Our vacuum group keeps losing weeks to one question: is there a bent contact finger somewhere in the accelerator's beam pipe? I'd like a small inspection crawler that goes 3 km into the pipe, photographs each of about 225 expansion modules on the way, judges the pictures itself because no radio gets out, and comes back to where it started if it finds a bad one. A full run out and back may take about 4.3 hours, and nobody can reach the thing meanwhile. The pipe is dry, at room temperature and flat-floored; it narrows to 37 x 37 mm and has steps of up to 1 mm at the modules.

We put it in through a 230 mm gap in the line, so it can't be longer than that. Keep it under 100 g, because it runs on thin copper. It has to survive handling: 10 N from a finger under a front corner or on top, and a 25 N knock on one corner if it runs into something. It mustn't leave grease or loose bits behind. The technicians want to charge it and read it out without taking it apart, and to change a tired battery without a soldering iron.

We'd build about ten a year, and I'd like each to cost under 1,500 euros in parts and shop time. We have the usual instrument workshop with lathes, mills, grinding and laser cutting, and suppliers for sheet metal, castings, moulding, printing in plastic and metal, rubber, springs and circuit boards.

## Design

**What the pipe asks for**

1. **Pace.** At 3 s a stop, 225 stops take 675 s. That leaves about 14,800 s for 6,000 m, or 0.41 m/s. A 21.5 mm wheel rolls 67.5 mm a turn, so it must make about 360 rpm.

2. **Loads.** The handling case with the longest lever is 10 N under a nose corner while the tail is held. The other cases are 10 N on top and a 25 N knock on one corner.

**Power and guidance without a hand in reach**

3. **No tether.** A line along the pipe could carry data and pull a dead crawler back. With about half of its 0.87 N weight on one driven axle and friction of 0.7, the crawler pulls roughly 0.31 N. At a drag coefficient of 0.3 that moves 104 g of line, or 0.03 g a metre over 3 km. A standard coated optical fibre weighs about twice that, and even a bare pull line of 104 g would use up all the grip.

4. **The wall steers.** Steered wheels would add an actuator and its control. Instead, four 8 mm rollers stand at the corners, 200 mm apart lengthwise. They make the crawler 27.5 mm wide, and the axle ends reach only 26.6 mm, so the rollers touch first. Each is a 2 x 5 x 2.5 bearing in a turned rim with two rubber rings.

**Keeping the driven wheels on the floor**

5. **Three axles and a pitch hinge.** A rigid body with its front wheels on a 1 mm step would lift the middle ones by 1 x 78.5 / 165.5 = 0.47 mm, and the drive would lose its grip. So the front carrier hangs on a hinge 15 mm ahead of the middle axle. A step under the middle wheels needs only 1.7 degrees of pitch; the hinge has 10 each way.

6. **Wheel size.** A 1 mm step meets a 21.5 mm wheel at 25 degrees, which needs friction of 0.46. Rubber on clean copper should give about 0.7. The lowest point of the body is 3.3 mm above the floor.

7. **The hinge.** A 3 x 8 mm tongue on the carrier enters a fork and then a pocket in the drive block, whose roof and floor are the stops. The 10 N acts 91 mm ahead of the pin: 910 N mm / 30.5 mm³ = 30 MPa at the tongue's eye, against about 48 MPa for printed nylon. The spine behind the board pan, 12 mm wide and 4.9 mm deep, sees about 20 MPa. A brass sleeve is pressed into the tongue and turns in the fork with 0.04 mm of play.

**Fitting the drive between the wheels**

8. **Motor lengthwise.** A stock 12 x 10 mm gearmotor is 24 mm long without its shaft, and the driven wheels' discs stand 18 mm apart. It can't lie across, so it lies behind the axle and drives it through a 1:1 pair of mitre gears, module 0.4.

9. **A cell above the motor.** One 22 mm cell sits over the motor. In line with it, the crawler would grow from 208 to 230 mm, which is the limit itself.

10. **Torque.** On 5 V the 30:1 motor runs free at 375 rpm and stalls at 21 mN m. Rolling should take about 0.5 mN m, and the tyres slip near 0.44 N x 0.7 x 10.75 mm = 3 mN m. Grip sets the limit. The axle runs in two flanged 3 x 6 x 2.5 bearings.

11. **Gear position.** The motor's bracket sits on two faced lands and two dowels. A spacer sets the pinion, and a shim sets the backlash.

**Knowing where it is, on 2.6 Wh**

12. **Two counts.** A magnet on the motor gives 360 counts a wheel turn, or 0.19 mm each. A second magnet on the undriven front axle shows true distance, so slip is seen. Range sensors look ahead and astern.

13. **A sleeping computer.** The vision computer takes 0.6 W. Left on for 4.3 h it would use 2.6 Wh, the whole battery. A small supervisor therefore drives, and powers the computer only at the stops. The budget is motor 1.03 Wh, supervisor and sensors 0.52, and computer, camera and lamp 0.19; through an 85 % regulator that makes 2.05 Wh.

14. **Cells.** Two 180 mAh cells in parallel are in series with one of 350 mAh: 7.4 V x 0.35 Ah = 2.6 Wh.

**Making ten a year**

15. The cost aim rules out mould tools for ten sets, so the bodies are printed in nylon powder. Nylon weighs about 1 g/cm³ against aluminium's 2.7, which also serves the 100 g limit. Only the faces and holes that locate something are machined.

- Rear chassis, front carrier, nose, both lids, gear cover, cell cover, motor bracket: PA12, printed. Bearing seats are reamed to 5.96 mm for a press fit, and the hinge eyes are reamed in the same jig. Screws of 1.6 mm form their own threads.
- Wheels and stack spacer: acetal, turned.
- Axles: stainless 303, turned, milled and ground. Roller rims and roller spacers: the same steel, turned.
- Pivot sleeve and pinion spacer: brass, turned.
- Cell pads and harness clamp: foam, laser-cut.
- Seven circuit boards: FR4, from the board supplier.
- Bought: gearmotor, mitre gears, bearings, rubber rings, magnets, cells, computer, camera, regulator, plugs, screws and dowels.

**Wires across a moving joint**

16. Ten wires cross the hinge in a slack bow and enter a tunnel in the drive lid. Foam squeezed from 6 to 4 mm grips them there, so the solder joints behind take no pull. The camera's flat cable arches over the computer. Nose and tail sensor each have a plug, and the cells have two.

**Order of assembly**

1. Press bearings and dowels into the rear chassis.
2. Fit the motor on its bracket with spacer and pinion, and screw it down.
3. Lower in the axle's gear and shim, and slide the drive axle through; fit the rear axle, wheels and tyres.
4. Lay in the gear cover and foam; fit the tail rollers, rear sensor, lower cell and pack board.
5. Build the carrier with its boards and front axle; build the nose on the bench, fix it with two screws, then fit the front wheels.
6. Run the tongue into the fork, press in the sleeve and bolt it.
7. Plug in the harness, close both lids, bed the upper cells, connect the cells last and screw the cover on their tray.
8. Pass the crawler through a 37 mm gauge.

The nose comes off by two screws, a plug and the flat cable's latch. The motor is slow to reach: cell cover, cells, pack board and drive axle come out first.

**Check against the brief**

- 37 x 37 mm passage: met, 27.5 mm wide and 28.6 mm high over the cell cover.
- Length under 230 mm: met, 208 mm.
- Mass under 100 g: 89 g estimated; to be weighed.
- 6 km in about 4.3 h: 4.3 h and 2.05 of 2.6 Wh calculated. There is no time in hand, since the motor just makes the 360 rpm needed, and rolling drag is an estimate; to be tested, and more drag calls for a faster gear ratio.
- 1 mm steps: friction and clearance suffice on paper; to be tested.
- Photographing and judging 225 modules on board: to be tested.
- 10 N under a corner: 30 MPa in the tongue and an estimated 34 MPa at the stop; to be tested.
- 10 N on top: the driver board's 8.5 mm overhang sees under 25 MPa, and the main board lies on a solid floor; solder joints to be tested. A nail or a slipped tool can pierce a lithium pouch and set it alight, so a nylon cover, 1.2 mm thick and held by four screws, stands on the tray's rim and closes most of its end windows. A strip of its roof as wide as the 23.8 mm span sees 10 MPa under the 10 N and bends about 0.5 mm; 3.2 mm are free above the cells. Cover, screws and their bosses weigh 3.4 g.
- 25 N knock: about 28 MPa at the tongue's root, and up to 40 MPa across its eye if the sleeve carries none of it. The nose's leg beside the lamp board, 2.25 x 3 mm, would see about 59 MPa if it took the knock alone, more than the nylon's 48; it must be thickened, or its true share worked out, before release. The roller inserts have only 0.9 mm of nylon on each side; to be tested.
- No grease or loose bits: the gears are covered, but the bearings have only shields; to be tested.
- Charging and reading out while assembled: met, through a magnetic tip in the USB socket.
- Battery change without an iron: met, with a screwed cover, plugs and pull-tab tape.
- 1,500 euros: not costed. Printing without tools, the stock gearmotor and rubber rings as tyres serve it, but parts and shop hours have yet to be priced.

There are three more weak spots. The hinge's play allows 0.31 degrees of yaw, or 0.5 mm at the nose rollers, where the pipe leaves 9.5 mm. Print error in the stops may cut the pitch range to about 6 degrees; a step needs 1.7. And a failed motor strands the crawler, since there is one drive and no line to pull. That stays open: it needs a second drive, or the vacuum group must say how they would fetch a dead crawler.

design.py (build123d, millimetres) builds the pieces and their assembly, and ends with product, the parts list, where each made piece names the folder of its shop programs. Its other words: bodies: what moves as one, the first standing still; joins: how the copies of a body hold; joints: a tree, each at 0 in the pose drawn; holds_by: the pair that keeps a setting, or hand, or load; lifted: off the floor for this move; stops: copies that meet at the end of a range; couples: gears, screws, belts and cables; rolls: how it runs on the floor; cables: drawn only; order: each copy with the way it comes from, and how far; show: about six seconds of the product at work; along: threaded on before the wire is fixed; in_place: wound, tied or threaded where it sits; yearly: how many are made in a year; spec: the ratings, loads, sizes and flows of such a product; drives: what moves each axis; tools: tool points with their payload; unit: two parts of one bought reducer or screw. Part 1 of 2:

FILE: design.py
"""A six-wheeled battery crawler that photographs a beam pipe from inside.

The nose points to -x, and x = 0 is the driven middle axle. The front carrier holds camera, lamp and computer.
It hangs by a pitch hinge on the rear chassis, which holds the drive, the cells and the tail.
"""
import math

from build123d import *


# ---- Axes
AXLE_Z = 10.75
FRONT_X, HINGE_X, MIDDLE_X, REAR_X = -87, -15, 0, 78.5
NOSE_ROLLER_X, TAIL_ROLLER_X, ROLLER_Y = -106, 94, 9.75
PITCH_RANGE = 10  # each way

# ---- Printed bodies
BELLY_Z, WALL, BOX_W = 4.5, 1.2, 16
FLOOR_Z = BELLY_Z + WALL
FIT, LEAD_IN, PIN_LEAD_IN, EDGE = 0.15, 0.3, 0.2, 0.8  # play a side between nesting pieces; chamfer at a mouth, and at a pin's; chamfer on a box's belly
M16, M16_CLEAR, PILOT_D, PILOT_DEPTH, BOSS_D = 1.6, 1.8, 1.3, 4.8, 3.8  # 1.6 mm screws form their own threads in the nylon

# ---- Wheels, axles and bearings
TYRE_Y, TYRE_CORD, TYRE_GRIP = 11, 3.5, 0.05
TYRE_R = AXLE_Z - TYRE_CORD / 2
WHEEL_D, WHEEL_W, WHEEL_HUB_D, VENT_D = 15.6, 4, 4, 1
AXLE_D, JOURNAL_D, AXLE_SHOULDER_Y, AXLE_CHAMFER = 3, 2.98, 8.4, 0.2  # ground under size, to slide through bearings and gear
WHEEL_BORE, STUB_D, FLAT_DEPTH, FLAT_W, NOTCH_Y = 2, 1.98, 0.3, 2, 10.7  # each flat is a notch with full diameter on both sides, which traps its set screw
WHEEL_SCREW_D, WHEEL_SCREW_L, WHEEL_PILOT_D = 2, 6, 1.7  # under the tyre; it forms its own thread, which locks it
IDLER_END_Y, DRIVE_END_Y, DRIVE_BORE_Y = 13.3, 12.3, 12.4
AXLE_BEARING = dict(bore=AXLE_D, inner_d=4.1, race_d=5.1, outer_d=6, width=2.5)  # MF63ZZ
FLANGE_D, FLANGE_T, AXLE_SEAT_D = 7.2, 0.6, 5.96  # the seat is reamed undersize, for a press fit in nylon
BEARING_Y = BOX_W / 2 + FLANGE_T - AXLE_BEARING["width"]  # the bearings' inner faces, and the room between the box walls
HUB_Y = BOX_W / 2 + FLANGE_T + 0.05  # the hubs locate the axle on the inner rings; the end float is set with the wheels' screws
ODOMETER_D, ODOMETER_W = 6, 2.5

# ---- Guide rollers
ARM_W, ARM_T, DECK_Z = 4.8, 3, 16.8
ARM_Z, ARM_OUT_Y = DECK_Z - ARM_T, ROLLER_Y + ARM_W / 2
INSERT_D = 3
ROLLER_BEARING = dict(bore=2, inner_d=2.9, race_d=4.2, outer_d=5, width=2.5)  # MR52ZZ
ROLLER_SPACER_D, ROLLER_SPACER_BORE, ROLLER_SPACER_L = 3, 2.1, 1
ROLLER_Z = DECK_Z + ROLLER_SPACER_L
RIM_D, RIM_SEAT_D, RIM_LIP_T, RIM_LIP_BORE, RIM_CHAMFER = 6.5, 5.02, 0.4, 4.4, 0.1
ROLLER_D, RING_CORD, RING_Z = 8, 1, (0.6, 1.75)

# ---- Drive block and tail box, each about its axle
BLOCK_L, BLOCK_Z, LID_T = 20, 18, 1
LID_SCREWS = (16, 11)
TUNNEL_W, TUNNEL_TOP_Z, TUNNEL_WALL, TUNNEL_BLEND, HEAD_SEAT_D = 7.4, 22, 0.9, 1.6, 3.4
ROOM_X, THROAT_W = (-5.2, 6), 6  # gear room and the shaft's way into it
COVER_Z, COVER_T, COVER_LEDGE = 14.9, 0.8, 0.6
CLAMP_X, CLAMP_L, CLAMP_W, CLAMP_T, CLAMP_SQUEEZE = -2.5, 5, 5.4, 6, 2
CLAMP_TOP_Z = COVER_Z + COVER_T + CLAMP_T - CLAMP_SQUEEZE
NECK_X, NECK_W, NECK_Z = 9, 17, 15.5
SLOT_Z, SLOT_W = (7.5, 11.2), 0.6  # the slit in the block's front corners

# ---- Coupling
FORK_W, FORK_GAP, FORK_R, GUSSET_Z = 7.4, 3.4, 3.5, 17.5
TONGUE_W, TONGUE_H, TONGUE_BLEND = 3, 8, 1
TONGUE_REACH, STOP_POCKET_DEPTH = 7.2, 3.2  # the tongue's end, from the pin, and its pocket in the drive block
# The sleeve is pressed into the tongue and turns in both cheeks, which are reamed in line: 0.04 of play over the fork's width is 0.31 degrees of yaw or roll
PIVOT_D, TONGUE_BORE, SLEEVE_D, SLEEVE_BORE, SLEEVE_L = 3, 2.9, 2.96, 1.7, FORK_W + 0.2
WASHER_D, WASHER_T, FORK_LEAD_IN = 4, 0.3, 0.5

# ---- Gearmotor (N20 face: 12 x 10, two M1.6 holes 9 apart), encoder and mitre gears
MOTOR_X, MOTOR_W, MOTOR_H, GEARBOX_L, CAN_L = 12, 12, 10, 9, 15
MOTOR_RATIO, MOTOR_HOLES, MOTOR_PILOT_D, MOTOR_SHAFT_L, MOTOR_FLAT = 30, 9, 4, 10, 0.5
MOTOR_PILOT_L, MOTOR_PLATE_T, MOTOR_SCREW_L, MOTOR_RELIEF = 0.7, 1, 3, 0.4
MOTOR_HEAD_D, MOTOR_HEAD_H, COUNTERSINK_D = 3, 1, 3.6  # ISO 7046 M1.6 head, flush in its ISO 15065 countersink
END_BOSS_L, TERMINAL_Y, ROTOR_D = 0.6, 4.2, 1
ENCODER_X, ENCODER_T, ENCODER_SPAN, ENCODER_TAB_W = MOTOR_X + GEARBOX_L + CAN_L + END_BOSS_L, 0.8, (-4.9, 6.5), 9.6
WINGS_W, WINGS_SPAN = 21.8, (-3.3, 4.3)
DISC_X, DISC_D, DISC_T = 39, 8, 1.5
MODULE, TEETH, FACE_W, BACKLASH, PRESSURE_ANGLE = 0.4, 16, 1.4, 0.06, 20
GEAR_HUB_D, GEAR_BACK, SET_SCREW_AT, SET_SCREW_L = 6.2, 5.8, 4.7, 2
SHIM_D, PINION_SPACER_D, PINION_SPACER_BORE, END_FLOAT = 4, 3.8, 3.05, 0.05
PINION_SPACER_L = MOTOR_X - MOTOR_PILOT_L - END_FLOAT - GEAR_BACK
BRACKET_T, BRACKET_W, BRACKET_END_X = 1.8, 14.2, 22
EAR_X, EAR_Y, EAR_Z, EAR_T, LAND_W, LAND_H = 15.9, 9, 11, 1.8, 3.5, 0.4
DOWEL_X, DOWEL_D, DOWEL_L, DOWEL_SEAT_D, DOWEL_HOLE_D = 20, 2, 5, 1.96, 2.03

# ---- Battery tray and cells
TRAY_X, TRAY_W, TRAY_Z, TRAY_R, TRAY_CHAMFER, RIM_R = (12, 66), 25, 23.6, 1.5, 2.2, 0.4
WINDOW_W, WINDOW_CHAMFER = 16, 1.2
CELL_ROOF_Z, COVER_BOSS_H, COVER_PILOT_DEPTH = 27.4, 5, 4.2  # the cell cover's roof clears the cells' wires, and its bosses clear the tyres
COVER_SCREWS = [(x, y) for x in (TRAY_X[0] - 2, TRAY_X[1] + 2) for y in (-10.3, 10.3)]
CELL_L, CELL_W, CELL_T, CELL_R, CELL_X = 18.5, 20, 6, 1.2, (14.8, 64.5)  # stock size 602020, 22 long over its protection board
LOWER_CELL_T = 10  # stock size 102020
GUARD_L, GUARD_H, BAND_W, BAND_T = 3.5, 4.2, 10.5, 0.1
PAD_L, PAD_W, PAD_T, PAD_R, PULL_TAB_W = 10, 12, 0.5, 1, 6
PAD_OUTLINE = [(-PAD_L / 2, PAD_W / 2), (PAD_L / 2, PAD_W / 2), (PAD_L / 2, PULL_TAB_W / 2), (CELL_L / 2 + GUARD_L, PULL_TAB_W / 2)]
PACK_Z, PACK_T, PACK_X, PACK_W = 16.7, 0.8, (13.6, 43.2), 22.2
PACK_SCREW_X, PACK_SCREW_Y = 40, 9.1
CELL_Z = PACK_Z + PACK_T + PAD_T + BAND_T
LOWER_CELL_Z = PACK_Z + PACK_T - LOWER_CELL_T

# ---- Front carrier and nose
FRONT_BOX_X, FRONT_BOX_Z, CHIN_X, BOX_SLOPE_X = -96.4, 15, -98.6, (-82, -77)
AXLE_ROOM_X = -90.6
PAN_X, PAN_W, PAN_Z, PAN_R, PAN_CHAMFER, PAN_CUTAWAY_X = (-75.5, -31), 22.4, 9.6, 3.4, 2.4, (-68.5, -37.5)
BULKHEAD_X, BULKHEAD_W, BULKHEAD_Z, BULKHEAD_R = (-20.5, -19), 12, 18, 2.5
SPINE_Z, SPINE_BLEND, BULKHEAD_BLEND, HEEL = 8.2, 2.4, 3, (4, 2.4)
KEEL_Z, KEEL_X, KEEL_CHAMFER = 3.3, (-72, -65), 2.6  # the pan is solid from here up to the main board
PIN_POCKET_W, PIN_POCKET_DEPTH = 1.6, 1.3
CLEAT_X, CLEAT_W, CLEAT_Z, CLEAT_T = -24.4, 7, 13.3, 1
NOSE_SCREW_X, NOSE_SCREW_Y, NOSE_SCREW_L, DECK_END_X = -92.6, 5.4, 8, -83
BEAM_X, BEAM_T, TAIL_BEAM_X = -101, 1.4, 91.5
CAMERA_W, CAMERA_L, CAMERA_Z, LENS_D, LENS_L = 6.5, 3.2, 10.25, 5, 2
RIBBON_W, RIBBON_T, RIBBON_TAB_W, RIBBON_FLARE = 4.2, 0.15, 12.5, 2.6  # the tab suits a 24-way connector of 0.5 pitch
RIBBON_PATH = [(-93.1, 13.5), (-92.4, 15.9), (-90, 18.1), (-86, 20.7), (-80.3, 23.5), (-74.2, 25.4), (-69.8, 25.9), (-65, 25.4), (-60.6, 24.3),
               (-59.7, 23.6), (-60.6, 23.2), (-63.4, 23.1), (-64.2, 22.6), (-63.4, 22.2), (-60, 22.1), (-56, 22.1)]

# ---- Boards
RANGE_W, RANGE_H, RANGE_T, RANGE_SCREW = 13.6, 9.6, 0.8, (4.7, -2.8)
RANGE_SCREW_Z, RANGE_PILOT_DEPTH = ARM_Z + ARM_T / 2, 3.7
LAMP_T, LAMP_Z, LAMP_W, LAMP_FOOT_W, LAMP_R, LENS_HOLE_D = 1.2, (6, 21.7), 11.2, 13.2, 1.2, 5.4
MAIN_Z, MAIN_T, MAIN_X, MAIN_W, MAIN_TONGUE = 7.7, 0.8, (-73.6, -32.6), 19.4, (-84.6, 10.8)
MAIN_TOP = MAIN_Z + MAIN_T
MAIN_TAB_X = (-66.6, -38.4)  # carries the plugs out to the pan's near side
MAIN_SCREWS, STACK_SCREW = [(-70.6, 6.8), (-35.2, -3.4)], (-63.6, -8.9)
STACK_H, STACK_SPACER_D, STACK_X, STACK_Y, STACK_WAYS, STACK_PITCH, SOCKET_H = 6.5, 3.6, (-61.5, -51), 2.8, 7, 2, 4.5
DRIVER_Z, DRIVER_T, DRIVER_X, DRIVER_W, DRIVER_TAB = MAIN_TOP + STACK_H, 1, (-70, -48), 19.5, (-61, -11.2)
COMPUTER_Z, COMPUTER_X, COMPUTER_W, COMPUTER_T = DRIVER_Z + DRIVER_T, (-69.4, -48.4), 17.8, 1.2
COMPUTER_WAYS, COMPUTER_PITCH, COMPUTER_ROWS = 7, 2.54, 15.24
USB_X, USB_L, USB_W, USB_H, USB_MOUTH = COMPUTER_X[0] - 1.5, 7.3, 8.9, 3.2, (8.34, 2.56)  # USB type C receptacle
UPPER_Z, UPPER_X, UPPER_T = 19.9, -63.3, 0.8
CARD_X, CARD_Y, CARD_L, CARD_W, CARD_T = -68.9, 4, 15, 11, 0.76  # microSD
LATCH_X, LATCH_L, LATCH_W, LATCH_H, FLAP_L = -52.6, 3.9, 16.1, 2.2, 1.2
TIP_D, TIP_L, TIP_NECK = 6, 3.4, 1.2
REGULATOR_AT, REGULATOR_SIZE, REGULATOR_PITCH, REGULATOR_ROW = (-42.6, 3.6), (7.6, 11.7, 10.2), 2.54, 1.8  # TSR 1 case: its marked face, nearest the pins, looks astern, so pin 1, the input, is the near one
SWITCH_AT, SWITCH_SIZE, SWITCH_PITCH = (-35.6, 4), (3.6, 8.6, 3.5), 2
PLUG_Y = -9.3
MOTOR_PLUG = dict(ways=6, pitch=1.5, length=10.5, width=4.5, height=6, proud=2)
POWER_PLUG = dict(ways=4, pitch=2, length=9.9, width=4.5, height=6, proud=2)  # JST PH
MOTOR_PLUG_X, POWER_PLUG_X = -54.8, -44.2
SMALL_PLUG = dict(pitch=1, width=2.9, height=4.25, proud=2.05)  # JST SH, surface-mount
CELL_PLUG, LOWER_CELL_PLUG, NOSE_PLUG, TAIL_PLUG = (dict(ways=ways, length=ways + 2, **SMALL_PLUG) for ways in (4, 3, 5, 4))
CELL_PLUG_X, CELL_PLUG_Y, LOWER_CELL_PLUG_Y = 39.85, -3.6, 3.8
NOSE_HEADER_AT = (-65.2, -2.9)  # its back, under the driver board
TAIL_HEADER_AT = (-8.85, 0.5)  # on the encoder board's near wing
PIN_D, PIN_HOLE, PIN_L, WIRE_HOLE, PLUG_GRIP = 0.5, 0.7, 1.6, 0.6, 0.04


def row(count, pitch, middle=0):
    return [middle + (k - (count - 1) / 2) * pitch for k in range(count)]


# Wire pads, in each board's own plane.
RANGE_PADS = [(u, 3.7) for u in row(7, 1.8)]
LAMP_IN_PADS = [(u, 19.3 - CAMERA_Z) for u in row(5, 2)]
LAMP_OUT_PADS = [(u, 20.55 - CAMERA_Z) for u in row(4, 2)]
ENCODER_PADS = [(u, 5.45) for u in row(6, 1.4)]
PACK_PADS = [(34.4, y) for y in (-8.8, -7.2, 7.2, 8.8)]  # beside the motor, with air above and below the joints


def plug_pins(plug, x):
    return [(u, PLUG_Y) for u in row(plug["ways"], plug["pitch"], x)]


# The pins that stand out under the main board.
PLUG_PINS = plug_pins(MOTOR_PLUG, MOTOR_PLUG_X) + plug_pins(POWER_PLUG, POWER_PLUG_X)
REGULATOR_PINS = [(REGULATOR_AT[0] + REGULATOR_ROW, y) for y in row(3, REGULATOR_PITCH, REGULATOR_AT[1])]
SWITCH_PINS = [(SWITCH_AT[0], y) for y in row(3, SWITCH_PITCH, SWITCH_AT[1])]

CUT = Mode.SUBTRACT
BASE = (Align.CENTER, Align.CENTER, Align.MIN)


def both(size):
    return -size / 2, size / 2


def block(x, y, z, mode=Mode.ADD):
    """A box between three pairs of limits."""
    with Locations((min(x), min(y), min(z))):
        Box(*(abs(b - a) for a, b in (x, y, z)), align=Align.MIN, mode=mode)


def post(at, d, length, way=(0, 0, 1), mode=Mode.ADD):
    """A cylinder that starts at a point and runs one way."""
    with Locations(Plane(at, z_dir=way).location):
        Cylinder(d / 2, length, align=BASE, mode=mode)


def bore(at, d, depth, way=(0, 0, -1), lead_in=0.0):
    """A hole from its mouth inward, with a chamfer at the mouth."""
    post(at, d, depth, way, CUT)
    if lead_in:
        with Locations(Plane(at, z_dir=way).location):
            Cone(d / 2 + lead_in, d / 2, lead_in, align=BASE, mode=CUT)


def pilot(at, depth=PILOT_DEPTH, way=(0, 0, -1)):
    """The hole for a thread-forming screw."""
    bore(at, PILOT_D, depth, way, (M16 - PILOT_D) / 2 + 0.05)


def outline(plane, points, radius=0.0):
    with BuildSketch(plane) as sketch:
        Polygon(*points, align=None)
        if radius:
            fillet(sketch.vertices(), radius)
    return sketch.sketch


def mirrored(points):
    """A whole outline from its half on the +y side."""
    return points + [(x, -y) for x, y in reversed(points)]


def trough(x, width, z, bevel):
    """The section across x of a body whose lower edges are bevelled."""
    half = [(width / 2 - bevel, z[0]), (width / 2, z[0] + bevel), (width / 2, z[1])]
    return outline(Plane.YZ.offset(x), half + [(-y, h) for y, h in reversed(half)])


def tub(x, width, z, radius, bevel, rim=0.0):
    """A body with round upright corners and bevelled lower edges; rim rounds its upper edge."""
    with BuildPart() as body:
        with BuildSketch(Plane.XY.offset(z[0])):
            with Locations((sum(x) / 2, 0)):
                RectangleRounded(x[1] - x[0], width, radius)
        extrude(amount=z[1] - z[0])
        if rim:
            fillet(body.edges().group_by(Axis.Z)[-1], rim)
        extrude(trough(x[0], width, z, bevel), amount=x[1] - x[0], dir=(1, 0, 0), mode=Mode.INTERSECT)
    return body.part


def blend(plane, corner, radius, toward):
    """The section that fills an inside corner; toward gives the signs of the open side."""
    with BuildSketch(plane) as sketch:
        with Locations(tuple(c + t * radius / 2 for c, t in zip(corner, toward))):
            Rectangle(radius, radius)
        with Locations(tuple(c + t * radius for c, t in zip(corner, toward))):
            Circle(radius, mode=CUT)
    return sketch.sketch


def inner_bevel(bevel):
    return bevel - WALL * (2 - math.sqrt(2))


def bearing_seats(x):
    for side in (-1, 1):
        bore((x, side * BOX_W / 2, AXLE_Z), AXLE_SEAT_D, BOX_W / 2 - BEARING_Y, (0, -side, 0), LEAD_IN)


def lid_screws(x):
    return [(x + i * LID_SCREWS[0] / 2, j * LID_SCREWS[1] / 2) for i in (-1, 1) for j in (-1, 1)]


def roller_arms(root_x, roller_x):
    for y in (-ROLLER_Y, ROLLER_Y):
        block((root_x, roller_x), (y - ARM_W / 2, y + ARM_W / 2), (ARM_Z, DECK_Z))
        post((roller_x, y, ARM_Z), ARM_W, ARM_T)
        bore((roller_x, y, DECK_Z), INSERT_D, ARM_T)


def cover_ears(z):
    """Screw ears at the tray's four corners, on the tray and on the cell cover alike."""
    for x, y in COVER_SCREWS:
        wall_x = TRAY_X[0] + WALL if x < TRAY_X[0] else TRAY_X[1] - WALL
        block((x, wall_x), (y - BOSS_D / 2, y + BOSS_D / 2), z)
        post((x, y, z[0]), BOSS_D, z[1] - z[0])


def room_outline(z, margin):
    """The gear room with the throat for the motor's shaft, seen from above."""
    end = MOTOR_X - BRACKET_T - (2 * FIT if margin and margin < COVER_LEDGE else 0)
    half = [(ROOM_X[0] - margin, BEARING_Y + margin), (ROOM_X[1] + margin / 3, BEARING_Y + margin), (ROOM_X[1] + margin / 3, THROAT_W / 2 + margin), (end, THROAT_W / 2 + margin)]
    return outline(Plane.XY.offset(z), mirrored(half))


# ---------------------------------------------------------------- printed pieces
def make_rear_chassis():
    """Coupling fork, drive block, battery tray and tail box in one print."""
    front, tail_end = MIDDLE_X - BLOCK_L / 2, REAR_X + BLOCK_L / 2
    inside_x, inside_w = (TRAY_X[0] + WALL, TRAY_X[1] - WALL), TRAY_W - 2 * WALL
    with BuildPart() as chassis:
        add(tub((front, MIDDLE_X + BLOCK_L / 2), BOX_W, (BELLY_Z, BLOCK_Z), EDGE, EDGE))
        extrude(trough(NECK_X, NECK_W, (BELLY_Z, NECK_Z), EDGE), amount=TRAY_X[0] - NECK_X, dir=(1, 0, 0))
        add(tub(TRAY_X, TRAY_W, (BELLY_Z, TRAY_Z), TRAY_R, TRAY_CHAMFER, RIM_R))
        add(tub((inside_x[1], tail_end), BOX_W, (BELLY_Z, BLOCK_Z), EDGE, EDGE))
        add(tub(inside_x, inside_w, (FLOOR_Z, TRAY_Z), TRAY_R - WALL, inner_bevel(TRAY_CHAMFER)), mode=CUT)
        # Bosses for the cell cover's screws
        cover_ears((TRAY_Z - COVER_BOSS_H, TRAY_Z))
        for x, y in COVER_SCREWS:
            pilot((x, y, TRAY_Z), COVER_PILOT_DEPTH)
        # Windows in the tray's end walls
        for x, sill in ((TRAY_X[0], NECK_Z), (inside_x[1], BLOCK_Z)):
            half = [(WINDOW_W / 2, sill), (WINDOW_W / 2, TRAY_Z - WINDOW_CHAMFER), (WINDOW_W / 2 + WINDOW_CHAMFER, TRAY_Z)]
            extrude(outline(Plane.YZ.offset(x), half + [(-y, z) for y, z in reversed(half)]), amount=WALL, dir=(1, 0, 0), mode=CUT)
        # Coupling fork with its gussets
        with BuildSketch(Plane.XZ):
            with Locations((HINGE_X, AXLE_Z)):
                Circle(FORK_R)
            shoulder = (HINGE_X - FORK_R * math.cos(math.radians(45)), AXLE_Z + FORK_R * math.sin(math.radians(45)))
            Polygon((HINGE_X, AXLE_Z - FORK_R), (front, AXLE_Z - FORK_R), (front, GUSSET_Z), (front - 1, GUSSET_Z), (HINGE_X, AXLE_Z + FORK_R + 0.8), shoulder, align=None)
        extrude(amount=FORK_W / 2, both=True)
        block((HINGE_X - FORK_R, front), both(FORK_GAP), (BELLY_Z, BLOCK_Z), CUT)
        block((front, front + STOP_POCKET_DEPTH), both(FORK_GAP), [AXLE_Z + z for z in both(TONGUE_H)], CUT)  # its roof and floor are the hinge's stops
        mouth = [(HINGE_X - FORK_R, FORK_GAP / 2 + FORK_LEAD_IN), (HINGE_X - FORK_R + 2 * FORK_LEAD_IN, FORK_GAP / 2)]
        extrude(outline(Plane.XY.offset(BELLY_Z), mirrored(mouth)), amount=BLOCK_Z, dir=(0, 0, 1), mode=CUT)
        for side in (-1, 1):
            bore((HINGE_X, side * FORK_W / 2, AXLE_Z), PIVOT_D, FORK_W / 2, (0, -side, 0), LEAD_IN)
            block((front, front + SLOT_W), (side * (BOX_W / 2 - EDGE - SLOT_W), side * (BOX_W / 2 - EDGE)), SLOT_Z, CUT)
        # Gear room and the ledge for its cover
        extrude(room_outline(FLOOR_Z, 0), amount=BLOCK_Z, dir=(0, 0, 1), mode=CUT)
        extrude(room_outline(COVER_Z, COVER_LEDGE), amount=BLOCK_Z, dir=(0, 0, 1), mode=CUT)
        # Slot for the motor bracket and relief under the motor
        slot_x = MOTOR_X - BRACKET_T - FIT
        block((slot_x, inside_x[0]), both(BRACKET_W + 2 * FIT), (FLOOR_Z, BLOCK_Z), CUT)
        block((slot_x, DISC_X), both(BRACKET_W + 2 * FIT), (FLOOR_Z - MOTOR_RELIEF, FLOOR_Z), CUT)
        # Two faced lands with dowels put the motor's shaft on the axle's axis; bosses for the pack board, plinth for the lower cell
        for side in (-1, 1):
            block((inside_x[0], BRACKET_END_X), (side * (BRACKET_W / 2 + FIT), side * inside_w / 2), (FLOOR_Z, EAR_Z - LAND_H))
            with BuildSketch(Plane.XY.offset(EAR_Z - LAND_H)):
                with Locations(((EAR_X + DOWEL_X) / 2, side * (EAR_Y + 0.05))):
                    SlotCenterToCenter(DOWEL_X - EAR_X, LAND_W)
            extrude(amount=LAND_H)
            pilot((EAR_X, side * EAR_Y, EAR_Z))
            bore((DOWEL_X, side * EAR_Y, EAR_Z), DOWEL_SEAT_D, EAR_Z - FLOOR_Z - 1, lead_in=PIN_LEAD_IN)
            block((PACK_SCREW_X - BOSS_D / 2, PACK_SCREW_X + BOSS_D / 2), (side * (PACK_SCREW_Y - BOSS_D / 2), side * inside_w / 2), (PACK_Z - PILOT_DEPTH - 1.5, PACK_Z))
            pilot((PACK_SCREW_X, side * PACK_SCREW_Y, PACK_Z))
        block([CELL_X[1] - CELL_L / 2 + x for x in both(PAD_L)], both(PAD_W), (FLOOR_Z, LOWER_CELL_Z - PAD_T))
        # Tail box: room round the axle, and a tunnel that passes the sensor's plug
        block((REAR_X + ROOM_X[0], REAR_X + ROOM_X[1]), both(2 * BEARING_Y), (FLOOR_Z, BLOCK_Z), CUT)
        block((inside_x[1], tail_end), both(2 * BEARING_Y), (FLOOR_Z, AXLE_Z - 1), CUT)
        # Tail beam and roller arms
        beam = [(tail_end - EDGE, BOX_W / 2), (tail_end + 1, BOX_W / 2 + 1), (TAIL_BEAM_X, ARM_OUT_Y)]
        extrude(outline(Plane.XY.offset(ARM_Z), mirrored(beam)), amount=ARM_T, dir=(0, 0, 1))
        roller_arms(TAIL_BEAM_X, TAIL_ROLLER_X)
        for y in both(2 * RANGE_SCREW[0]):
            post((TAIL_BEAM_X, y, RANGE_SCREW_Z), BOSS_D, TAIL_BEAM_X - tail_end, (-1, 0, 0))
            pilot((TAIL_BEAM_X, y, RANGE_SCREW_Z), RANGE_PILOT_DEPTH, (-1, 0, 0))
        for axle_x in (MIDDLE_X, REAR_X):
            bearing_seats(axle_x)
            for x, y in lid_screws(axle_x):
                pilot((x, y, BLOCK_Z))
    return chassis.part


def keel():
    with BuildPart() as slab:
        extrude(trough(KEEL_X[0], PAN_W, (KEEL_Z, FLOOR_Z + WALL), KEEL_CHAMFER), amount=PAN_X[1] - KEEL_X[0], dir=(1, 0, 0))
        ramp = [(KEEL_X[0], KEEL_Z), (KEEL_X[1], KEEL_Z), (KEEL_X[0], FLOOR_Z + WALL)]
        extrude(outline(Plane.XZ, ramp), amount=PAN_W, both=True, mode=CUT)
    return slab.part


def make_front_carrier():
    """Camera and axle box, board pan, and the bulkhead with the coupling's tongue."""
    inside_x, inside_w = (PAN_X[0] + WALL, PAN_X[1] - WALL), PAN_W - 2 * WALL
    with BuildPart() as carrier:
        add(tub((CHIN_X, inside_x[0]), BOX_W, (BELLY_Z, FRONT_BOX_Z), EDGE, EDGE))
        slope = [(BOX_SLOPE_X[0], FRONT_BOX_Z), (BOX_SLOPE_X[1], PAN_Z), (inside_x[0], PAN_Z), (inside_x[0], FRONT_BOX_Z)]
        extrude(outline(Plane.XZ, slope), amount=BOX_W, both=True, mode=CUT)
        add(tub(PAN_X, PAN_W, (BELLY_Z, PAN_Z), PAN_R, PAN_CHAMFER))
        extrude(trough(PAN_X[1] - PAN_R, PAN_W, (BELLY_Z, PAN_Z), PAN_CHAMFER), amount=PAN_R, dir=(1, 0, 0))
        add(tub(inside_x, inside_w, (FLOOR_Z, PAN_Z), PAN_R - WALL, inner_bevel(PAN_CHAMFER)), mode=CUT)
        block(PAN_CUTAWAY_X, both(PAN_W), (MAIN_Z, PAN_Z), CUT)
        block((AXLE_ROOM_X, inside_x[0] + PAN_R), both(2 * BEARING_Y), (FLOOR_Z, FRONT_BOX_Z), CUT)
        bearing_seats(FRONT_X)
        # Solid floor under the main board, and the keel, which ramps down from the belly
        block((MAIN_TONGUE[0] + 0.6, inside_x[0]), both(2 * BEARING_Y), (FLOOR_Z, MAIN_Z))
        add(tub(inside_x, inside_w, (FLOOR_Z, MAIN_Z), PAN_R - WALL, inner_bevel(PAN_CHAMFER)))
        add(keel())
        # Spine with its blends, bulkhead, wire cleat and tongue
        extrude(trough(PAN_X[1], BULKHEAD_W, (KEEL_Z, SPINE_Z), BELLY_Z - KEEL_Z), amount=BULKHEAD_X[1] - PAN_X[1], dir=(1, 0, 0))
        for side in (-1, 1):
            extrude(blend(Plane.XY.offset(BELLY_Z), (PAN_X[1], side * BULKHEAD_W / 2), SPINE_BLEND, (1, side)), amount=SPINE_Z - BELLY_Z)
        extrude(blend(Plane.XZ, (PAN_X[1], SPINE_Z), PAN_Z - SPINE_Z, (1, 1)), amount=BULKHEAD_W / 2, both=True)
        extrude(blend(Plane.XZ, (BULKHEAD_X[0], SPINE_Z), BULKHEAD_BLEND, (-1, 1)), amount=BULKHEAD_W / 2, both=True)
        with BuildSketch(Plane.YZ.offset(BULKHEAD_X[0])) as wall:
            with Locations((0, BELLY_Z)):
                Rectangle(BULKHEAD_W, BULKHEAD_Z - BELLY_Z, align=(Align.CENTER, Align.MIN))
            fillet(wall.vertices().group_by(Axis.Y)[-1], BULKHEAD_R)
        extrude(amount=BULKHEAD_X[1] - BULKHEAD_X[0])
        heel = [(BULKHEAD_X[1] - HEEL[0], KEEL_Z), (BULKHEAD_X[1], KEEL_Z), (BULKHEAD_X[1], KEEL_Z + HEEL[1])]
        extrude(outline(Plane.XZ, heel), amount=BULKHEAD_W, both=True, mode=CUT)
        block((CLEAT_X, CLEAT_X + CLEAT_T), both(CLEAT_W), (SPINE_Z, CLEAT_Z))
        block((CLEAT_X, BULKHEAD_X[0]), both(TONGUE_W), (SPINE_Z, CLEAT_Z - 0.5))
        # The tongue tapers behind the pin: at the ends of the range its flanks lie flat on the roof or the floor of the drive block's pocket
        swing = math.radians(PITCH_RANGE)
        stop = [(HINGE_X + TONGUE_H / 2 * math.tan(swing / 2), TONGUE_H / 2), (HINGE_X + TONGUE_REACH, (TONGUE_H / 2 - TONGUE_REACH * math.sin(swing)) / math.cos(swing))]
        extrude(outline(Plane.XZ, [(x, AXLE_Z + z) for x, z in mirrored([(BULKHEAD_X[1], TONGUE_H / 2), *stop])]), amount=TONGUE_W / 2, both=True)
        for side in (-1, 1):
            extrude(blend(Plane.XZ, (BULKHEAD_X[1], AXLE_Z + side * TONGUE_H / 2), TONGUE_BLEND, (1, side)), amount=TONGUE_W / 2, both=True)
            tip = [(stop[1][0] - 2 * LEAD_IN, side * TONGUE_W / 2), (stop[1][0], side * TONGUE_W / 2), (stop[1][0], side * (TONGUE_W / 2 - LEAD_IN))]
            extrude(outline(Plane.XY.offset(AXLE_Z), tip), amount=TONGUE_H / 2, both=True, mode=CUT)
            bore((HINGE_X, side * TONGUE_W / 2, AXLE_Z), TONGUE_BORE, TONGUE_W / 2, (0, -side, 0), PIN_LEAD_IN)
        # The nose's seat, the chin with the lamp board's groove, and the camera's pocket
        block((CHIN_X, AXLE_ROOM_X), both(BOX_W), (ARM_Z, FRONT_BOX_Z), CUT)
        block((FRONT_BOX_X - LAMP_T - FIT, FRONT_BOX_X), both(LAMP_FOOT_W + 2 * FIT), (LAMP_Z[0], FRONT_BOX_Z), CUT)
        block((CHIN_X, FRONT_BOX_X), both(LAMP_W + 0.6), (LAMP_Z[0] + 1, FRONT_BOX_Z), CUT)
        block((FRONT_BOX_X, FRONT_BOX_X + CAMERA_L + FIT), both(CAMERA_W + 2 * FIT), (CAMERA_Z - CAMERA_W / 2, FRONT_BOX_Z), CUT)
        block((FRONT_BOX_X, AXLE_ROOM_X), both(CAMERA_W + 2 * FIT), (CAMERA_Z + CAMERA_W / 2 - 0.5, FRONT_BOX_Z), CUT)
        for y in both(2 * NOSE_SCREW_Y):
            pilot((NOSE_SCREW_X, y, ARM_Z), NOSE_SCREW_L - ARM_T + 0.8)
        # Pockets for the main board's pins, and its screws' holes
        for pins in (PLUG_PINS, REGULATOR_PINS, SWITCH_PINS):
            with BuildSketch(Plane.XY.offset(MAIN_Z)):
                SlotCenterPoint(tuple((a + b) / 2 for a, b in zip(pins[0], pins[-1])), pins[-1], PIN_POCKET_W)
            extrude(amount=-PIN_POCKET_DEPTH, mode=CUT)
        post((*STACK_SCREW, KEEL_Z), BOSS_D, MAIN_Z - KEEL_Z)
        for x, y in (*MAIN_SCREWS, STACK_SCREW):
            pilot((x, y, MAIN_Z), MAIN_Z - KEEL_Z)
    return carrier.part


def make_nose():
    """Deck over the camera, the beam for the range board, and the two roller arms."""
    with BuildPart() as nose:
        block((FRONT_BOX_X, DECK_END_X), both(BOX_W), (FRONT_BOX_Z, DECK_Z))
        block((FRONT_BOX_X, AXLE_ROOM_X - FIT), both(BOX_W), (ARM_Z, DECK_Z))
        beam = [(BEAM_X, ARM_OUT_Y), (BEAM_X + 0.5, ARM_OUT_Y), (CHIN_X + 1, BOX_W / 2), (FRONT_BOX_X, BOX_W / 2)]
        extrude(outline(Plane.XY.offset(ARM_Z), mirrored(beam)), amount=ARM_T, dir=(0, 0, 1))
        roller_arms(BEAM_X, NOSE_ROLLER_X)
        block((BEAM_X + BEAM_T, FRONT_BOX_X), both(LAMP_W + 2 * FIT), (ARM_Z, DECK_Z), CUT)
        for y in both(2 * RANGE_SCREW[0]):
            post((BEAM_X, y, RANGE_SCREW_Z), BOSS_D, FRONT_BOX_X - LAMP_T - FIT - BEAM_X, (1, 0, 0))
            pilot((BEAM_X, y, RANGE_SCREW_Z), RANGE_PILOT_DEPTH, (1, 0, 0))
        # The lips that find the box, and the flat cable's way
        block((AXLE_ROOM_X + FIT, DECK_END_X), both(2 * (BEARING_Y - FIT)), (FRONT_BOX_Z - EDGE, FRONT_BOX_Z))
        block((FRONT_BOX_X + CAMERA_L - 0.6, DECK_END_X), both(CAMERA_W + 2 * FIT), (ARM_Z, DECK_Z), CUT)
        for y in both(2 * NOSE_SCREW_Y):
            bore((NOSE_SCREW_X, y, DECK_Z), M16_CLEAR, ARM_T)
    return nose.part


def make_drive_lid():
    """Lid with the harness tunnel; its two legs find the block and keep the gear cover on its ledge."""
    top = TUNNEL_TOP_Z - BLOCK_Z
    with BuildPart() as lid:
        with BuildSketch():
            RectangleRounded(BLOCK_L, BOX_W, EDGE)
        extrude(amount=LID_T)
        for side in (-1, 1):
            extrude(blend(Plane.YZ, (side * TUNNEL_W / 2, LID_T), TUNNEL_BLEND, (side, 1)), amount=BLOCK_L / 2, both=True)
        for grow, mode in ((0, Mode.ADD), (-TUNNEL_WALL, CUT)):
            with BuildSketch(Plane.YZ) as arch:
                Rectangle(TUNNEL_W + 2 * grow, top + grow, align=(Align.CENTER, Align.MIN))
                fillet(arch.vertices().group_by(Axis.Y)[-1], top - LID_T - TUNNEL_BLEND + grow)
            extrude(amount=BLOCK_L / 2, both=True, mode=mode)
        for side in (-1, 1):
            leg_y = side * (BEARING_Y + COVER_LEDGE - FIT)
            block((ROOM_X[0] - COVER_LEDGE + FIT, ROOM_X[1]), (leg_y - side * WALL, leg_y), (COVER_Z + COVER_T + FIT - BLOCK_Z, 0))
        for x, y in lid_screws(0):
            bore((x, y, LID_T), M16_CLEAR, LID_T)
            bore((x, y, top), HEAD_SEAT_D, top - LID_T)
    return lid.part


def make_tail_lid():
    with BuildPart() as lid:
        with BuildSketch():
            RectangleRounded(BLOCK_L, BOX_W, EDGE)
        extrude(amount=LID_T)
        block((ROOM_X[0] + FIT, ROOM_X[1] - FIT), both(2 * (BEARING_Y - FIT)), (-EDGE, 0))  # spigot
        chamfer(lid.faces().sort_by(Axis.Z)[0].edges(), LEAD_IN)
        for x, y in lid_screws(0):
            bore((x, y, LID_T), M16_CLEAR, LID_T)
    return lid.part


def make_gear_cover():
    """Keeps grease in the gear room and the wires off the teeth"""
    with BuildPart() as cover:
        extrude(room_outline(0, COVER_LEDGE - FIT), amount=COVER_T, dir=(0, 0, 1))
    return cover.part


def make_cell_cover():
    """Keeps fingers and tools off the cells; it stands on the tray's rim, and its aprons hang in the tray's windows"""
    inside_x, inside_w = (TRAY_X[0] + WALL, TRAY_X[1] - WALL), TRAY_W - 2 * WALL
    with BuildPart() as cover:
        for x, width, radius, top, mode in ((TRAY_X, TRAY_W, TRAY_R, CELL_ROOF_Z + WALL, Mode.ADD), (inside_x, inside_w, TRAY_R - WALL, CELL_ROOF_Z, CUT)):
            with BuildSketch(Plane.XY.offset(TRAY_Z)):
                with Locations((sum(x) / 2, 0)):
                    RectangleRounded(x[1] - x[0], width, radius)
            extrude(amount=top - TRAY_Z, mode=mode)
        fillet(cover.edges().group_by(Axis.Z)[-1], RIM_R)
        for x in zip(TRAY_X, inside_x):
            block(x, both(WINDOW_W - 2 * FIT), (BLOCK_Z + 2 * FIT, TRAY_Z))
        cover_ears((TRAY_Z, TRAY_Z + WALL))
        for x, y in COVER_SCREWS:
            bore((x, y, TRAY_Z + WALL), M16_CLEAR, WALL)
    return cover.part


def make_motor_bracket():
    """Face plate, cheeks and ears, about the middle of the motor's face; the ears are faced, and pilot and dowel holes reamed"""
    end, ear_x, ear_z = BRACKET_END_X - MOTOR_X, EAR_X - MOTOR_X, EAR_Z - AXLE_Z
    bottom = FLOOR_Z + FIT - AXLE_Z
    with BuildPart() as bracket:
        block((-BRACKET_T, 0), both(BRACKET_W), (bottom, MOTOR_H / 2 - FIT))
        chamfer(bracket.edges().filter_by(Axis.X).group_by(Axis.Z)[0], EDGE)
        for side in (-1, 1):
            block((0, end), (side * (MOTOR_W / 2 + FIT), side * BRACKET_W / 2), (bottom + EDGE, PACK_Z - AXLE_Z))
            block((WALL + 2 * FIT, end), (side * BRACKET_W / 2, side * (TRAY_W / 2 - WALL - 2 * FIT)), (ear_z, ear_z + EAR_T))
            bore((ear_x, side * EAR_Y, ear_z + EAR_T), M16_CLEAR, EAR_T)
            bore((DOWEL_X - MOTOR_X, side * EAR_Y, ear_z), DOWEL_HOLE_D, EAR_T, (0, 0, 1), PIN_LEAD_IN)
            bore((-BRACKET_T, side * MOTOR_HOLES / 2, 0), M16_CLEAR, BRACKET_T, (1, 0, 0), (COUNTERSINK_D - M16_CLEAR) / 2)  # countersunk for ISO 7046
        bore((0, 0, 0), MOTOR_PILOT_D, BRACKET_T, (-1, 0, 0), PIN_LEAD_IN)
    return bracket.part


# ---------------------------------------------------------------- turned and cut pieces
def wheel(blind):
    """A disc with the tyre's groove and, from the groove's floor, the set screw's hole; z = 0 is the tyre's middle, +z the outside."""
    hub = HUB_Y - TYRE_Y
    depth = DRIVE_BORE_Y - HUB_Y if blind else WHEEL_W / 2 - hub
    with BuildPart() as disc:
        Cylinder(WHEEL_D / 2, WHEEL_W)
        Torus(TYRE_R, TYRE_CORD / 2 - TYRE_GRIP, mode=CUT)
        post((0, 0, hub), WHEEL_HUB_D, -hub)
        bore((0, 0, hub), WHEEL_BORE, depth, (0, 0, 1), LEAD_IN)
        bore((WHEEL_D / 2, 0, NOTCH_Y - TYRE_Y), WHEEL_PILOT_D, WHEEL_D / 2, (-1, 0, 0))
        if blind:
            bore((0, 0, WHEEL_W / 2), VENT_D, WHEEL_W / 2)
    return disc.part


def make_idler_wheel():
    return wheel(blind=False)


def make_drive_wheel():
    return wheel(blind=True)


def axle(end, gear_flat):
    """Along z, with the flats toward +x."""
    half = [(JOURNAL_D / 2, AXLE_SHOULDER_Y - AXLE_CHAMFER), (JOURNAL_D / 2 - AXLE_CHAMFER, AXLE_SHOULDER_Y), (STUB_D / 2, AXLE_SHOULDER_Y), (STUB_D / 2, end - AXLE_CHAMFER), (STUB_D / 2 - AXLE_CHAMFER, end), (0, end)]
    with BuildPart() as shaft:
        revolve(outline(Plane.XZ, mirrored(half)), Axis.Z)
        for side in (-1, 1):
            block((STUB_D / 2 - FLAT_DEPTH, STUB_D), both(STUB_D), [side * NOTCH_Y + z for z in both(FLAT_W)], CUT)
        if gear_flat:
            block((JOURNAL_D / 2 - FLAT_DEPTH, AXLE_D), both(AXLE_D), [SET_SCREW_AT + z for z in both(FLAT_W)], CUT)
    return shaft.part


def make_idler_axle():
    return axle(IDLER_END_Y, gear_flat=False)


def make_drive_axle():
    return axle(DRIVE_END_Y, gear_flat=True)


def make_roller_rim():
    """Takes the bearing against a lip at z = 0, and two rubber rings outside."""
    width = ROLLER_BEARING["width"]
    with BuildPart() as rim:
        post((0, 0, -RIM_LIP_T), RIM_D, width + RIM_LIP_T)
        bore((0, 0, width), RIM_SEAT_D, width, lead_in=RIM_CHAMFER)
        bore((0, 0, 0), RIM_LIP_BORE, RIM_LIP_T)
        with Locations(*[(0, 0, z) for z in RING_Z]):
            Torus((ROLLER_D - RING_CORD) / 2, RING_CORD / 2, mode=CUT)
    return rim.part


def tube(d, hole, length, edge=0.0):
    with BuildPart() as bush:
        post((0, 0, 0), d, length)
        if edge:
            chamfer(bush.edges().filter_by(GeomType.CIRCLE), edge)
        bore((0, 0, length), hole, length)
    return bush.part


def make_roller_spacer():
    return tube(ROLLER_SPACER_D, ROLLER_SPACER_BORE, ROLLER_SPACER_L)


def make_pivot_sleeve():
    """The hinge's pin. It is longer than the fork is wide, so bolt and washers clamp it and leave the cheeks free"""
    return tube(SLEEVE_D, SLEEVE_BORE, SLEEVE_L, AXLE_CHAMFER)


def make_pinion_spacer():
    """The pinion is pushed on until this ring meets the gearbox's bush"""
    return tube(PINION_SPACER_D, PINION_SPACER_BORE, PINION_SPACER_L)


def make_stack_spacer():
    return tube(STACK_SPACER_D, M16_CLEAR, STACK_H, AXLE_CHAMFER)


def make_cell_pad():
    """Stretch-release foam tape under each cell: a pull on its tab, under the protection board, frees the cell"""
    with BuildPart() as pad:
        extrude(outline(Plane.XY, mirrored(PAD_OUTLINE), PAD_R), amount=PAD_T, dir=(0, 0, 1))
    return pad.part


def make_harness_clamp():
    """Self-adhesive foam on the gear cover: drawn free, it is squeezed by a third under the wires in the lid's tunnel, so their solder joints take no pull"""
    with BuildPart() as pad:
        with BuildSketch():
            RectangleRounded(CLAMP_L, CLAMP_W, PAD_R)
        extrude(amount=CLAMP_T)
    return pad.part


# ---------------------------------------------------------------- circuit boards
def board(shape, thickness, holes):
    with BuildPart() as bare:
        extrude(shape, amount=thickness, dir=(0, 0, 1))
        for d, places in holes:
            with Locations(*[(x, y, 0) for x, y in places]):
                Cylinder(d / 2, thickness, align=BASE, mode=CUT)
    return bare.part


STACK_PINS = [[(x, y) for y in row(STACK_WAYS, STACK_PITCH, STACK_Y)] for x in STACK_X]
COMPUTER_PADS_X = row(COMPUTER_WAYS, COMPUTER_PITCH, sum(COMPUTER_X) / 2)
RANGE_HOLES = [(side * RANGE_SCREW[0], RANGE_SCREW[1]) for side in (-1, 1)]
PACK_HOLES = [(PACK_SCREW_X, side * PACK_SCREW_Y) for side in (-1, 1)]
TERMINALS, TERMINAL_HOLE, ROTOR_HOLE = [(-TERMINAL_Y, 0), (TERMINAL_Y, 0)], 1.1, 1.8


def make_main_board():
    """Switch, regulator, charger, plugs, tilt sensor, and the odometer's Hall chip on the tongue."""
    half = [(MAIN_TONGUE[0], MAIN_TONGUE[1] / 2), (MAIN_X[0], MAIN_TONGUE[1] / 2), (MAIN_X[0], MAIN_W / 2), (MAIN_X[1], MAIN_W / 2)]
    with BuildSketch() as shape:
        add(outline(Plane.XY, mirrored(half), 1.8))
        with Locations((sum(MAIN_TAB_X) / 2, -PAN_W / 4)):
            RectangleRounded(MAIN_TAB_X[1] - MAIN_TAB_X[0], PAN_W / 2, 0.8)
        fillet(shape.vertices().filter_by(lambda v: abs(v.Y + MAIN_W / 2) < 0.01 and min(abs(v.X - x) for x in MAIN_TAB_X) < 0.01), 0.6)
    return board(shape.sketch, MAIN_T, [(M16_CLEAR, [*MAIN_SCREWS, STACK_SCREW]), (PIN_HOLE, PLUG_PINS + REGULATOR_PINS + SWITCH_PINS)])


def make_driver_board():
    """Supervisor, motor bridge, the computer's supply switch and the nose's socket underneath, the computer module on top."""
    near, far = (STACK_Y + y for y in both(DRIVER_W))
    corners = [(DRIVER_X[0], DRIVER_TAB[1]), DRIVER_TAB, (DRIVER_TAB[0], near), (DRIVER_X[1], near), (DRIVER_X[1], far), (DRIVER_X[0], far)]
    return board(outline(Plane.XY, corners, 0.6), DRIVER_T, [(M16_CLEAR, [STACK_SCREW])])


def make_range_board():
    """Time-of-flight sensor with its regulator; one looks ahead and one astern."""
    corners = mirrored([(-RANGE_W / 2, RANGE_H / 2), (RANGE_W / 2, RANGE_H / 2)])
    return board(outline(Plane.XY, corners), RANGE_T, [(M16_CLEAR, RANGE_HOLES), (WIRE_HOLE, RANGE_PADS)])


def make_lamp_board():
    """Two flash LEDs beside the lens, whose axis is the origin; the nose holds it down by its shoulders."""
    bottom, shoulder, top = (z - CAMERA_Z for z in (LAMP_Z[0], ARM_Z - FIT, LAMP_Z[1]))
    with BuildSketch() as shape:
        with Locations((0, bottom)):
            Rectangle(LAMP_FOOT_W, shoulder - bottom, align=(Align.CENTER, Align.MIN))
            Rectangle(LAMP_W, top - bottom, align=(Align.CENTER, Align.MIN))
        fillet(shape.vertices().group_by(Axis.Y)[-1], LAMP_R)
        Circle(LENS_HOLE_D / 2, mode=CUT)
    return board(shape.sketch, LAMP_T, [(WIRE_HOLE, LAMP_IN_PADS + LAMP_OUT_PADS)])


def make_encoder_board():
    """Two Hall latches, soldered to the motor's terminals; its wings carry their counter and the tail's socket"""
    half = [(MOTOR_W / 2, ENCODER_SPAN[0]), (MOTOR_W / 2, WINGS_SPAN[0]), (WINGS_W / 2, WINGS_SPAN[0]), (WINGS_W / 2, WINGS_SPAN[1]), (ENCODER_TAB_W / 2, WINGS_SPAN[1]), (ENCODER_TAB_W / 2, ENCODER_SPAN[1])]
    shape = outline(Plane.XY, half + [(-u, v) for u, v in reversed(half)], 0.5)
    return board(shape, ENCODER_T, [(ROTOR_HOLE, [(0, 0)]), (TERMINAL_HOLE, TERMINALS), (WIRE_HOLE, ENCODER_PADS)])


def make_pack_board():
    """Joins the cells through two fuses, and is the front cell's shelf."""
    with BuildSketch() as shape:
        add(outline(Plane.XY, mirrored([(x, PACK_W / 2) for x in PACK_X]), 0.6))
        with Locations((ENCODER_X + ENCODER_T / 2, 0)):
            SlotOverall(ENCODER_TAB_W + 1.4, ENCODER_T + 0.6, rotation=90, mode=CUT)
    return board(shape.sketch, PACK_T, [(M16_CLEAR, PACK_HOLES), (WIRE_HOLE, PACK_PADS)])


# ---------------------------------------------------------------- bought: fasteners, bearings, rubber
def screw(d, length, head_d, head_h, key=0.0):
    """A cap screw with a hexagon socket, or without a key a pan head with a cross recess."""
    with BuildPart() as bolt:
        post((0, 0, 0), head_d, head_h)
        fillet(bolt.edges().sort_by(Axis.Z)[-1], 0.15 if key else head_h / 2)
        post((0, 0, -length), d, length)
        chamfer(bolt.edges().sort_by(Axis.Z)[0], 0.12 * d)
        with BuildSketch(Plane.XY.offset(head_h)):
            if key:
                RegularPolygon(key / 2, 6, major_radius=False)
            else:
                Rectangle(d, d / 4)
                Rectangle(d / 4, d)
        extrude(amount=-0.55 * head_h, mode=CUT)
    return bolt.part


def make_lid_screw():
    return screw(M16, 5, 3, 1.6, 1.5)


def make_coupling_bolt():
    return screw(M16, 12, 3, 1.6, 1.5)


def make_roller_screw():
    return screw(2, 6, 3.8, 2, 1.5)


def make_board_screw():
    return screw(M16, 4, 3.2, 1.3)


def make_nose_screw():
    return screw(M16, NOSE_SCREW_L, 3.2, 1.3)


def make_stack_screw():
    return screw(M16, 12, 3.2, 1.3)


def make_motor_screw():
    head = [(MOTOR_HEAD_D / 2, 0), (MOTOR_HEAD_D / 2, (MOTOR_HEAD_D - M16) / 2 - MOTOR_HEAD_H), (M16 / 2, -MOTOR_HEAD_H)]
    with BuildPart() as bolt:
        revolve(outline(Plane.XZ, [(0, 0), *head, (M16 / 2, 0.2 - MOTOR_SCREW_L), (0.6, -MOTOR_SCREW_L), (0, -MOTOR_SCREW_L)]), Axis.Z)
        block(both(M16), both(0.4), (-0.6, 0), CUT)
        block(both(0.4), both(M16), (-0.6, 0), CUT)
    return bolt.part


def grub_screw(d, length, key):
    with BuildPart() as grub:
        post((0, 0, -length), d, length)
        chamfer(grub.edges().sort_by(Axis.Z)[0], 0.12 * d)
        with BuildSketch():
            RegularPolygon(key / 2, 6, major_radius=False)
        extrude(amount=-key, mode=CUT)
    return grub.part


def make_set_screw():
    return grub_screw(M16, SET_SCREW_L, 0.7)


def make_wheel_screw():
    return grub_screw(WHEEL_SCREW_D, WHEEL_SCREW_L, 0.9)


def make_coupling_nut():
    with BuildPart() as nut:
        with BuildSketch():
            RegularPolygon(1.6, 6, major_radius=False)
        extrude(amount=1.3)
        revolve(outline(Plane.XZ, [(M16 / 2, 0), (1.6, 0), (1.9, 0.24), (1.9, 1.06), (1.6, 1.3), (M16 / 2, 1.3)]), Axis.Z, mode=Mode.INTERSECT)
    return nut.part


def make_coupling_washer():
    return tube(WASHER_D, SLEEVE_BORE, WASHER_T)


def make_bracket_dowel():
    with BuildPart() as pin:
        post((0, 0, 0), DOWEL_D, DOWEL_L)
        chamfer(pin.edges().filter_by(GeomType.CIRCLE), 0.2)
    return pin.part


def make_gear_shim():
    """Between the axle's gear and the far bearing's inner ring; its thickness is picked for the backlash"""
    return tube(SHIM_D, AXLE_D, BEARING_Y - GEAR_BACK)


def make_roller_insert():
    with BuildPart() as insert:
        post((0, 0, -ARM_T), INSERT_D, ARM_T)
        bore((0, 0, 0), 2, ARM_T)
    return insert.part


def outer_ring(size, flanged):
    """With its two shields, which stand back from the faces."""
    with BuildPart() as ring:
        post((0, 0, 0), size["outer_d"], size["width"])
        if flanged:
            post((0, 0, size["width"] - FLANGE_T), FLANGE_D, FLANGE_T)
        bore((0, 0, size["width"]), size["race_d"], 0.2)
        bore((0, 0, 0), size["race_d"], 0.2, (0, 0, 1))
        bore((0, 0, size["width"]), size["inner_d"] + 0.06, size["width"])
    return ring.part


def make_axle_bearing_outer():
    return outer_ring(AXLE_BEARING, flanged=True)


def make_axle_bearing_inner():
    return tube(AXLE_BEARING["inner_d"], AXLE_BEARING["bore"], AXLE_BEARING["width"])


def make_roller_bearing_outer():
    return outer_ring(ROLLER_BEARING, flanged=False)

def make_roller_bearing_inner():
    return tube(ROLLER_BEARING["inner_d"], ROLLER_BEARING["bore"], ROLLER_BEARING["width"])


def make_tyre():
    with BuildPart() as tyre:
        Torus(TYRE_R, TYRE_CORD / 2)
    return tyre.part


def make_roller_ring():
    with BuildPart() as ring:
        Torus((ROLLER_D - RING_CORD) / 2, RING_CORD / 2)
    return ring.part


# ---------------------------------------------------------------- bought: drive
def make_mitre_gear():
    """Straight bevel teeth about z, the cone's apex at the origin and the set screw toward +x."""
    pitch_r, slant = MODULE * TEETH / 2, math.sqrt(0.5)
    cone, angle = pitch_r / slant, math.radians(PRESSURE_ANGLE)
    toe, root = 1 - FACE_W / cone, -1.25 * MODULE

    def flank(rise, side, size):
        roll = math.acos(min(1, cone * math.cos(angle) / (cone + rise)))
        half = (math.pi * MODULE - BACKLASH * 2) / (4 * cone) + (math.tan(angle) - angle) - (math.tan(roll) - roll)
        up, across = (cone + rise) * math.cos(half) - cone, (cone + rise) * math.sin(half)
        return Vector(pitch_r + up * slant, side * across, pitch_r - up * slant) * size

    def tooth_section(size):
        foot, waist, tip = root - 0.1, 0, MODULE
        left, right = ([flank(rise, side, size) for rise in (foot, waist, tip)] for side in (-1, 1))
        return Face(Wire([Edge.make_three_point_arc(*left), Edge.make_line(left[2], right[2]), Edge.make_three_point_arc(*right[::-1]), Edge.make_line(right[0], left[0])]))

    heel = (pitch_r + root * slant, pitch_r - root * slant)
    blank = [(AXLE_D / 2, heel[1] * toe), (heel[0] * toe, heel[1] * toe), heel, (GEAR_HUB_D / 2, heel[1] + 0.1), (GEAR_HUB_D / 2, GEAR_BACK), (AXLE_D / 2, GEAR_BACK)]
    tooth = Solid.make_loft([tooth_section(size).outer_wire() for size in (toe + 0.004, 1)], ruled=True)
    with BuildPart() as gear:
        revolve(outline(Plane.XZ, blank), Axis.Z)
        with PolarLocations(0, TEETH, start_angle=90 / TEETH):
            add(tooth)
        bore((GEAR_HUB_D / 2, 0, SET_SCREW_AT), M16, GEAR_HUB_D / 2, (-1, 0, 0))
    return gear.part


def make_gearbox():
    """Three plates on two pillars round the spur train; the face is at x = 0 and the shaft points to -x."""
    with BuildPart() as gearbox:
        for x in (0, GEARBOX_L / 2, GEARBOX_L - MOTOR_PLATE_T):
            block((x, x + MOTOR_PLATE_T), both(MOTOR_W), both(MOTOR_H))
        for side in (-1, 1):
            post((0, side * 4.6, side * 3.6), 2.2, GEARBOX_L, (1, 0, 0))
            bore((0, side * MOTOR_HOLES / 2, 0), M16, MOTOR_PLATE_T, (1, 0, 0))
        post((0, 0, 0), 6, GEARBOX_L, (1, 0, 0))
        post((0, 0, 0), MOTOR_PILOT_D, MOTOR_PILOT_L, (-1, 0, 0))
        bore((-MOTOR_PILOT_L, 0, 0), AXLE_D + 0.06, GEARBOX_L / 2 + MOTOR_PILOT_L, (1, 0, 0))
        bore((GEARBOX_L, 0, 0), ROTOR_D + 0.06, GEARBOX_L / 2, (-1, 0, 0))
    return gearbox.part


def make_motor():
    end = GEARBOX_L + CAN_L
    with BuildPart() as can:
        post((GEARBOX_L, 0, 0), MOTOR_W, CAN_L, (1, 0, 0))
        block((GEARBOX_L, end), both(MOTOR_W), both(MOTOR_H), Mode.INTERSECT)
        post((end, 0, 0), 5, END_BOSS_L, (1, 0, 0))
        for y, _ in TERMINALS:
            block((end, end + END_BOSS_L + ENCODER_T + 0.4), (y - 0.15, y + 0.15), both(1))
        bore((GEARBOX_L, 0, 0), ROTOR_D + 0.06, CAN_L + END_BOSS_L, (1, 0, 0))
    return can.part


def make_motor_shaft():
    with BuildPart() as shaft:
        post((-MOTOR_SHAFT_L, 0, 0), AXLE_D, MOTOR_SHAFT_L + GEARBOX_L / 2 - 0.05, (1, 0, 0))
        block((-MOTOR_SHAFT_L, -2), both(AXLE_D), (AXLE_D / 2 - MOTOR_FLAT, AXLE_D), CUT)
    return shaft.part


def make_motor_rotor():
    with BuildPart() as rotor:
        post((GEARBOX_L / 2, 0, 0), ROTOR_D, DISC_X + DISC_T - MOTOR_X - GEARBOX_L / 2, (1, 0, 0))
    return rotor.part


def make_encoder_magnet():
    return tube(DISC_D, ROTOR_D, DISC_T)


def make_odometer_magnet():
    return tube(ODOMETER_D, AXLE_D, ODOMETER_W)


# ---------------------------------------------------------------- bought: cells
def pouch(thickness):
    """From its closed end at x = 0 toward its protection board at +x."""
    with BuildPart() as cell:
        block((0, CELL_L), both(CELL_W), (0, thickness))
        fillet(cell.edges(), CELL_R)
    return cell.part


def guard():
    """The protection board, folded onto the pouch's seal and wrapped in polyimide tape."""
    with BuildPart() as wrap:
        block((CELL_L, CELL_L + GUARD_L), both(CELL_W - 1), (CELL_R, CELL_R + GUARD_H))
        fillet(wrap.edges().filter_by(Axis.Y).group_by(Axis.X)[-1], 1)
    return wrap.part


def make_cell():
    return pouch(CELL_T)


def make_cell_protection():
    return guard()


def make_lower_cell():
    return pouch(LOWER_CELL_T)


def make_lower_cell_protection():
    return guard()


def make_cell_band():
    with BuildPart() as band:
        with BuildSketch(Plane.YZ.offset(CELL_L / 2)):
            with Locations((0, CELL_T / 2)):
                RectangleRounded(CELL_W + 2 * BAND_T, CELL_T + 2 * BAND_T, CELL_R + BAND_T)
                RectangleRounded(CELL_W, CELL_T, CELL_R, mode=CUT)
        extrude(amount=BAND_W / 2, both=True)
    return band.part
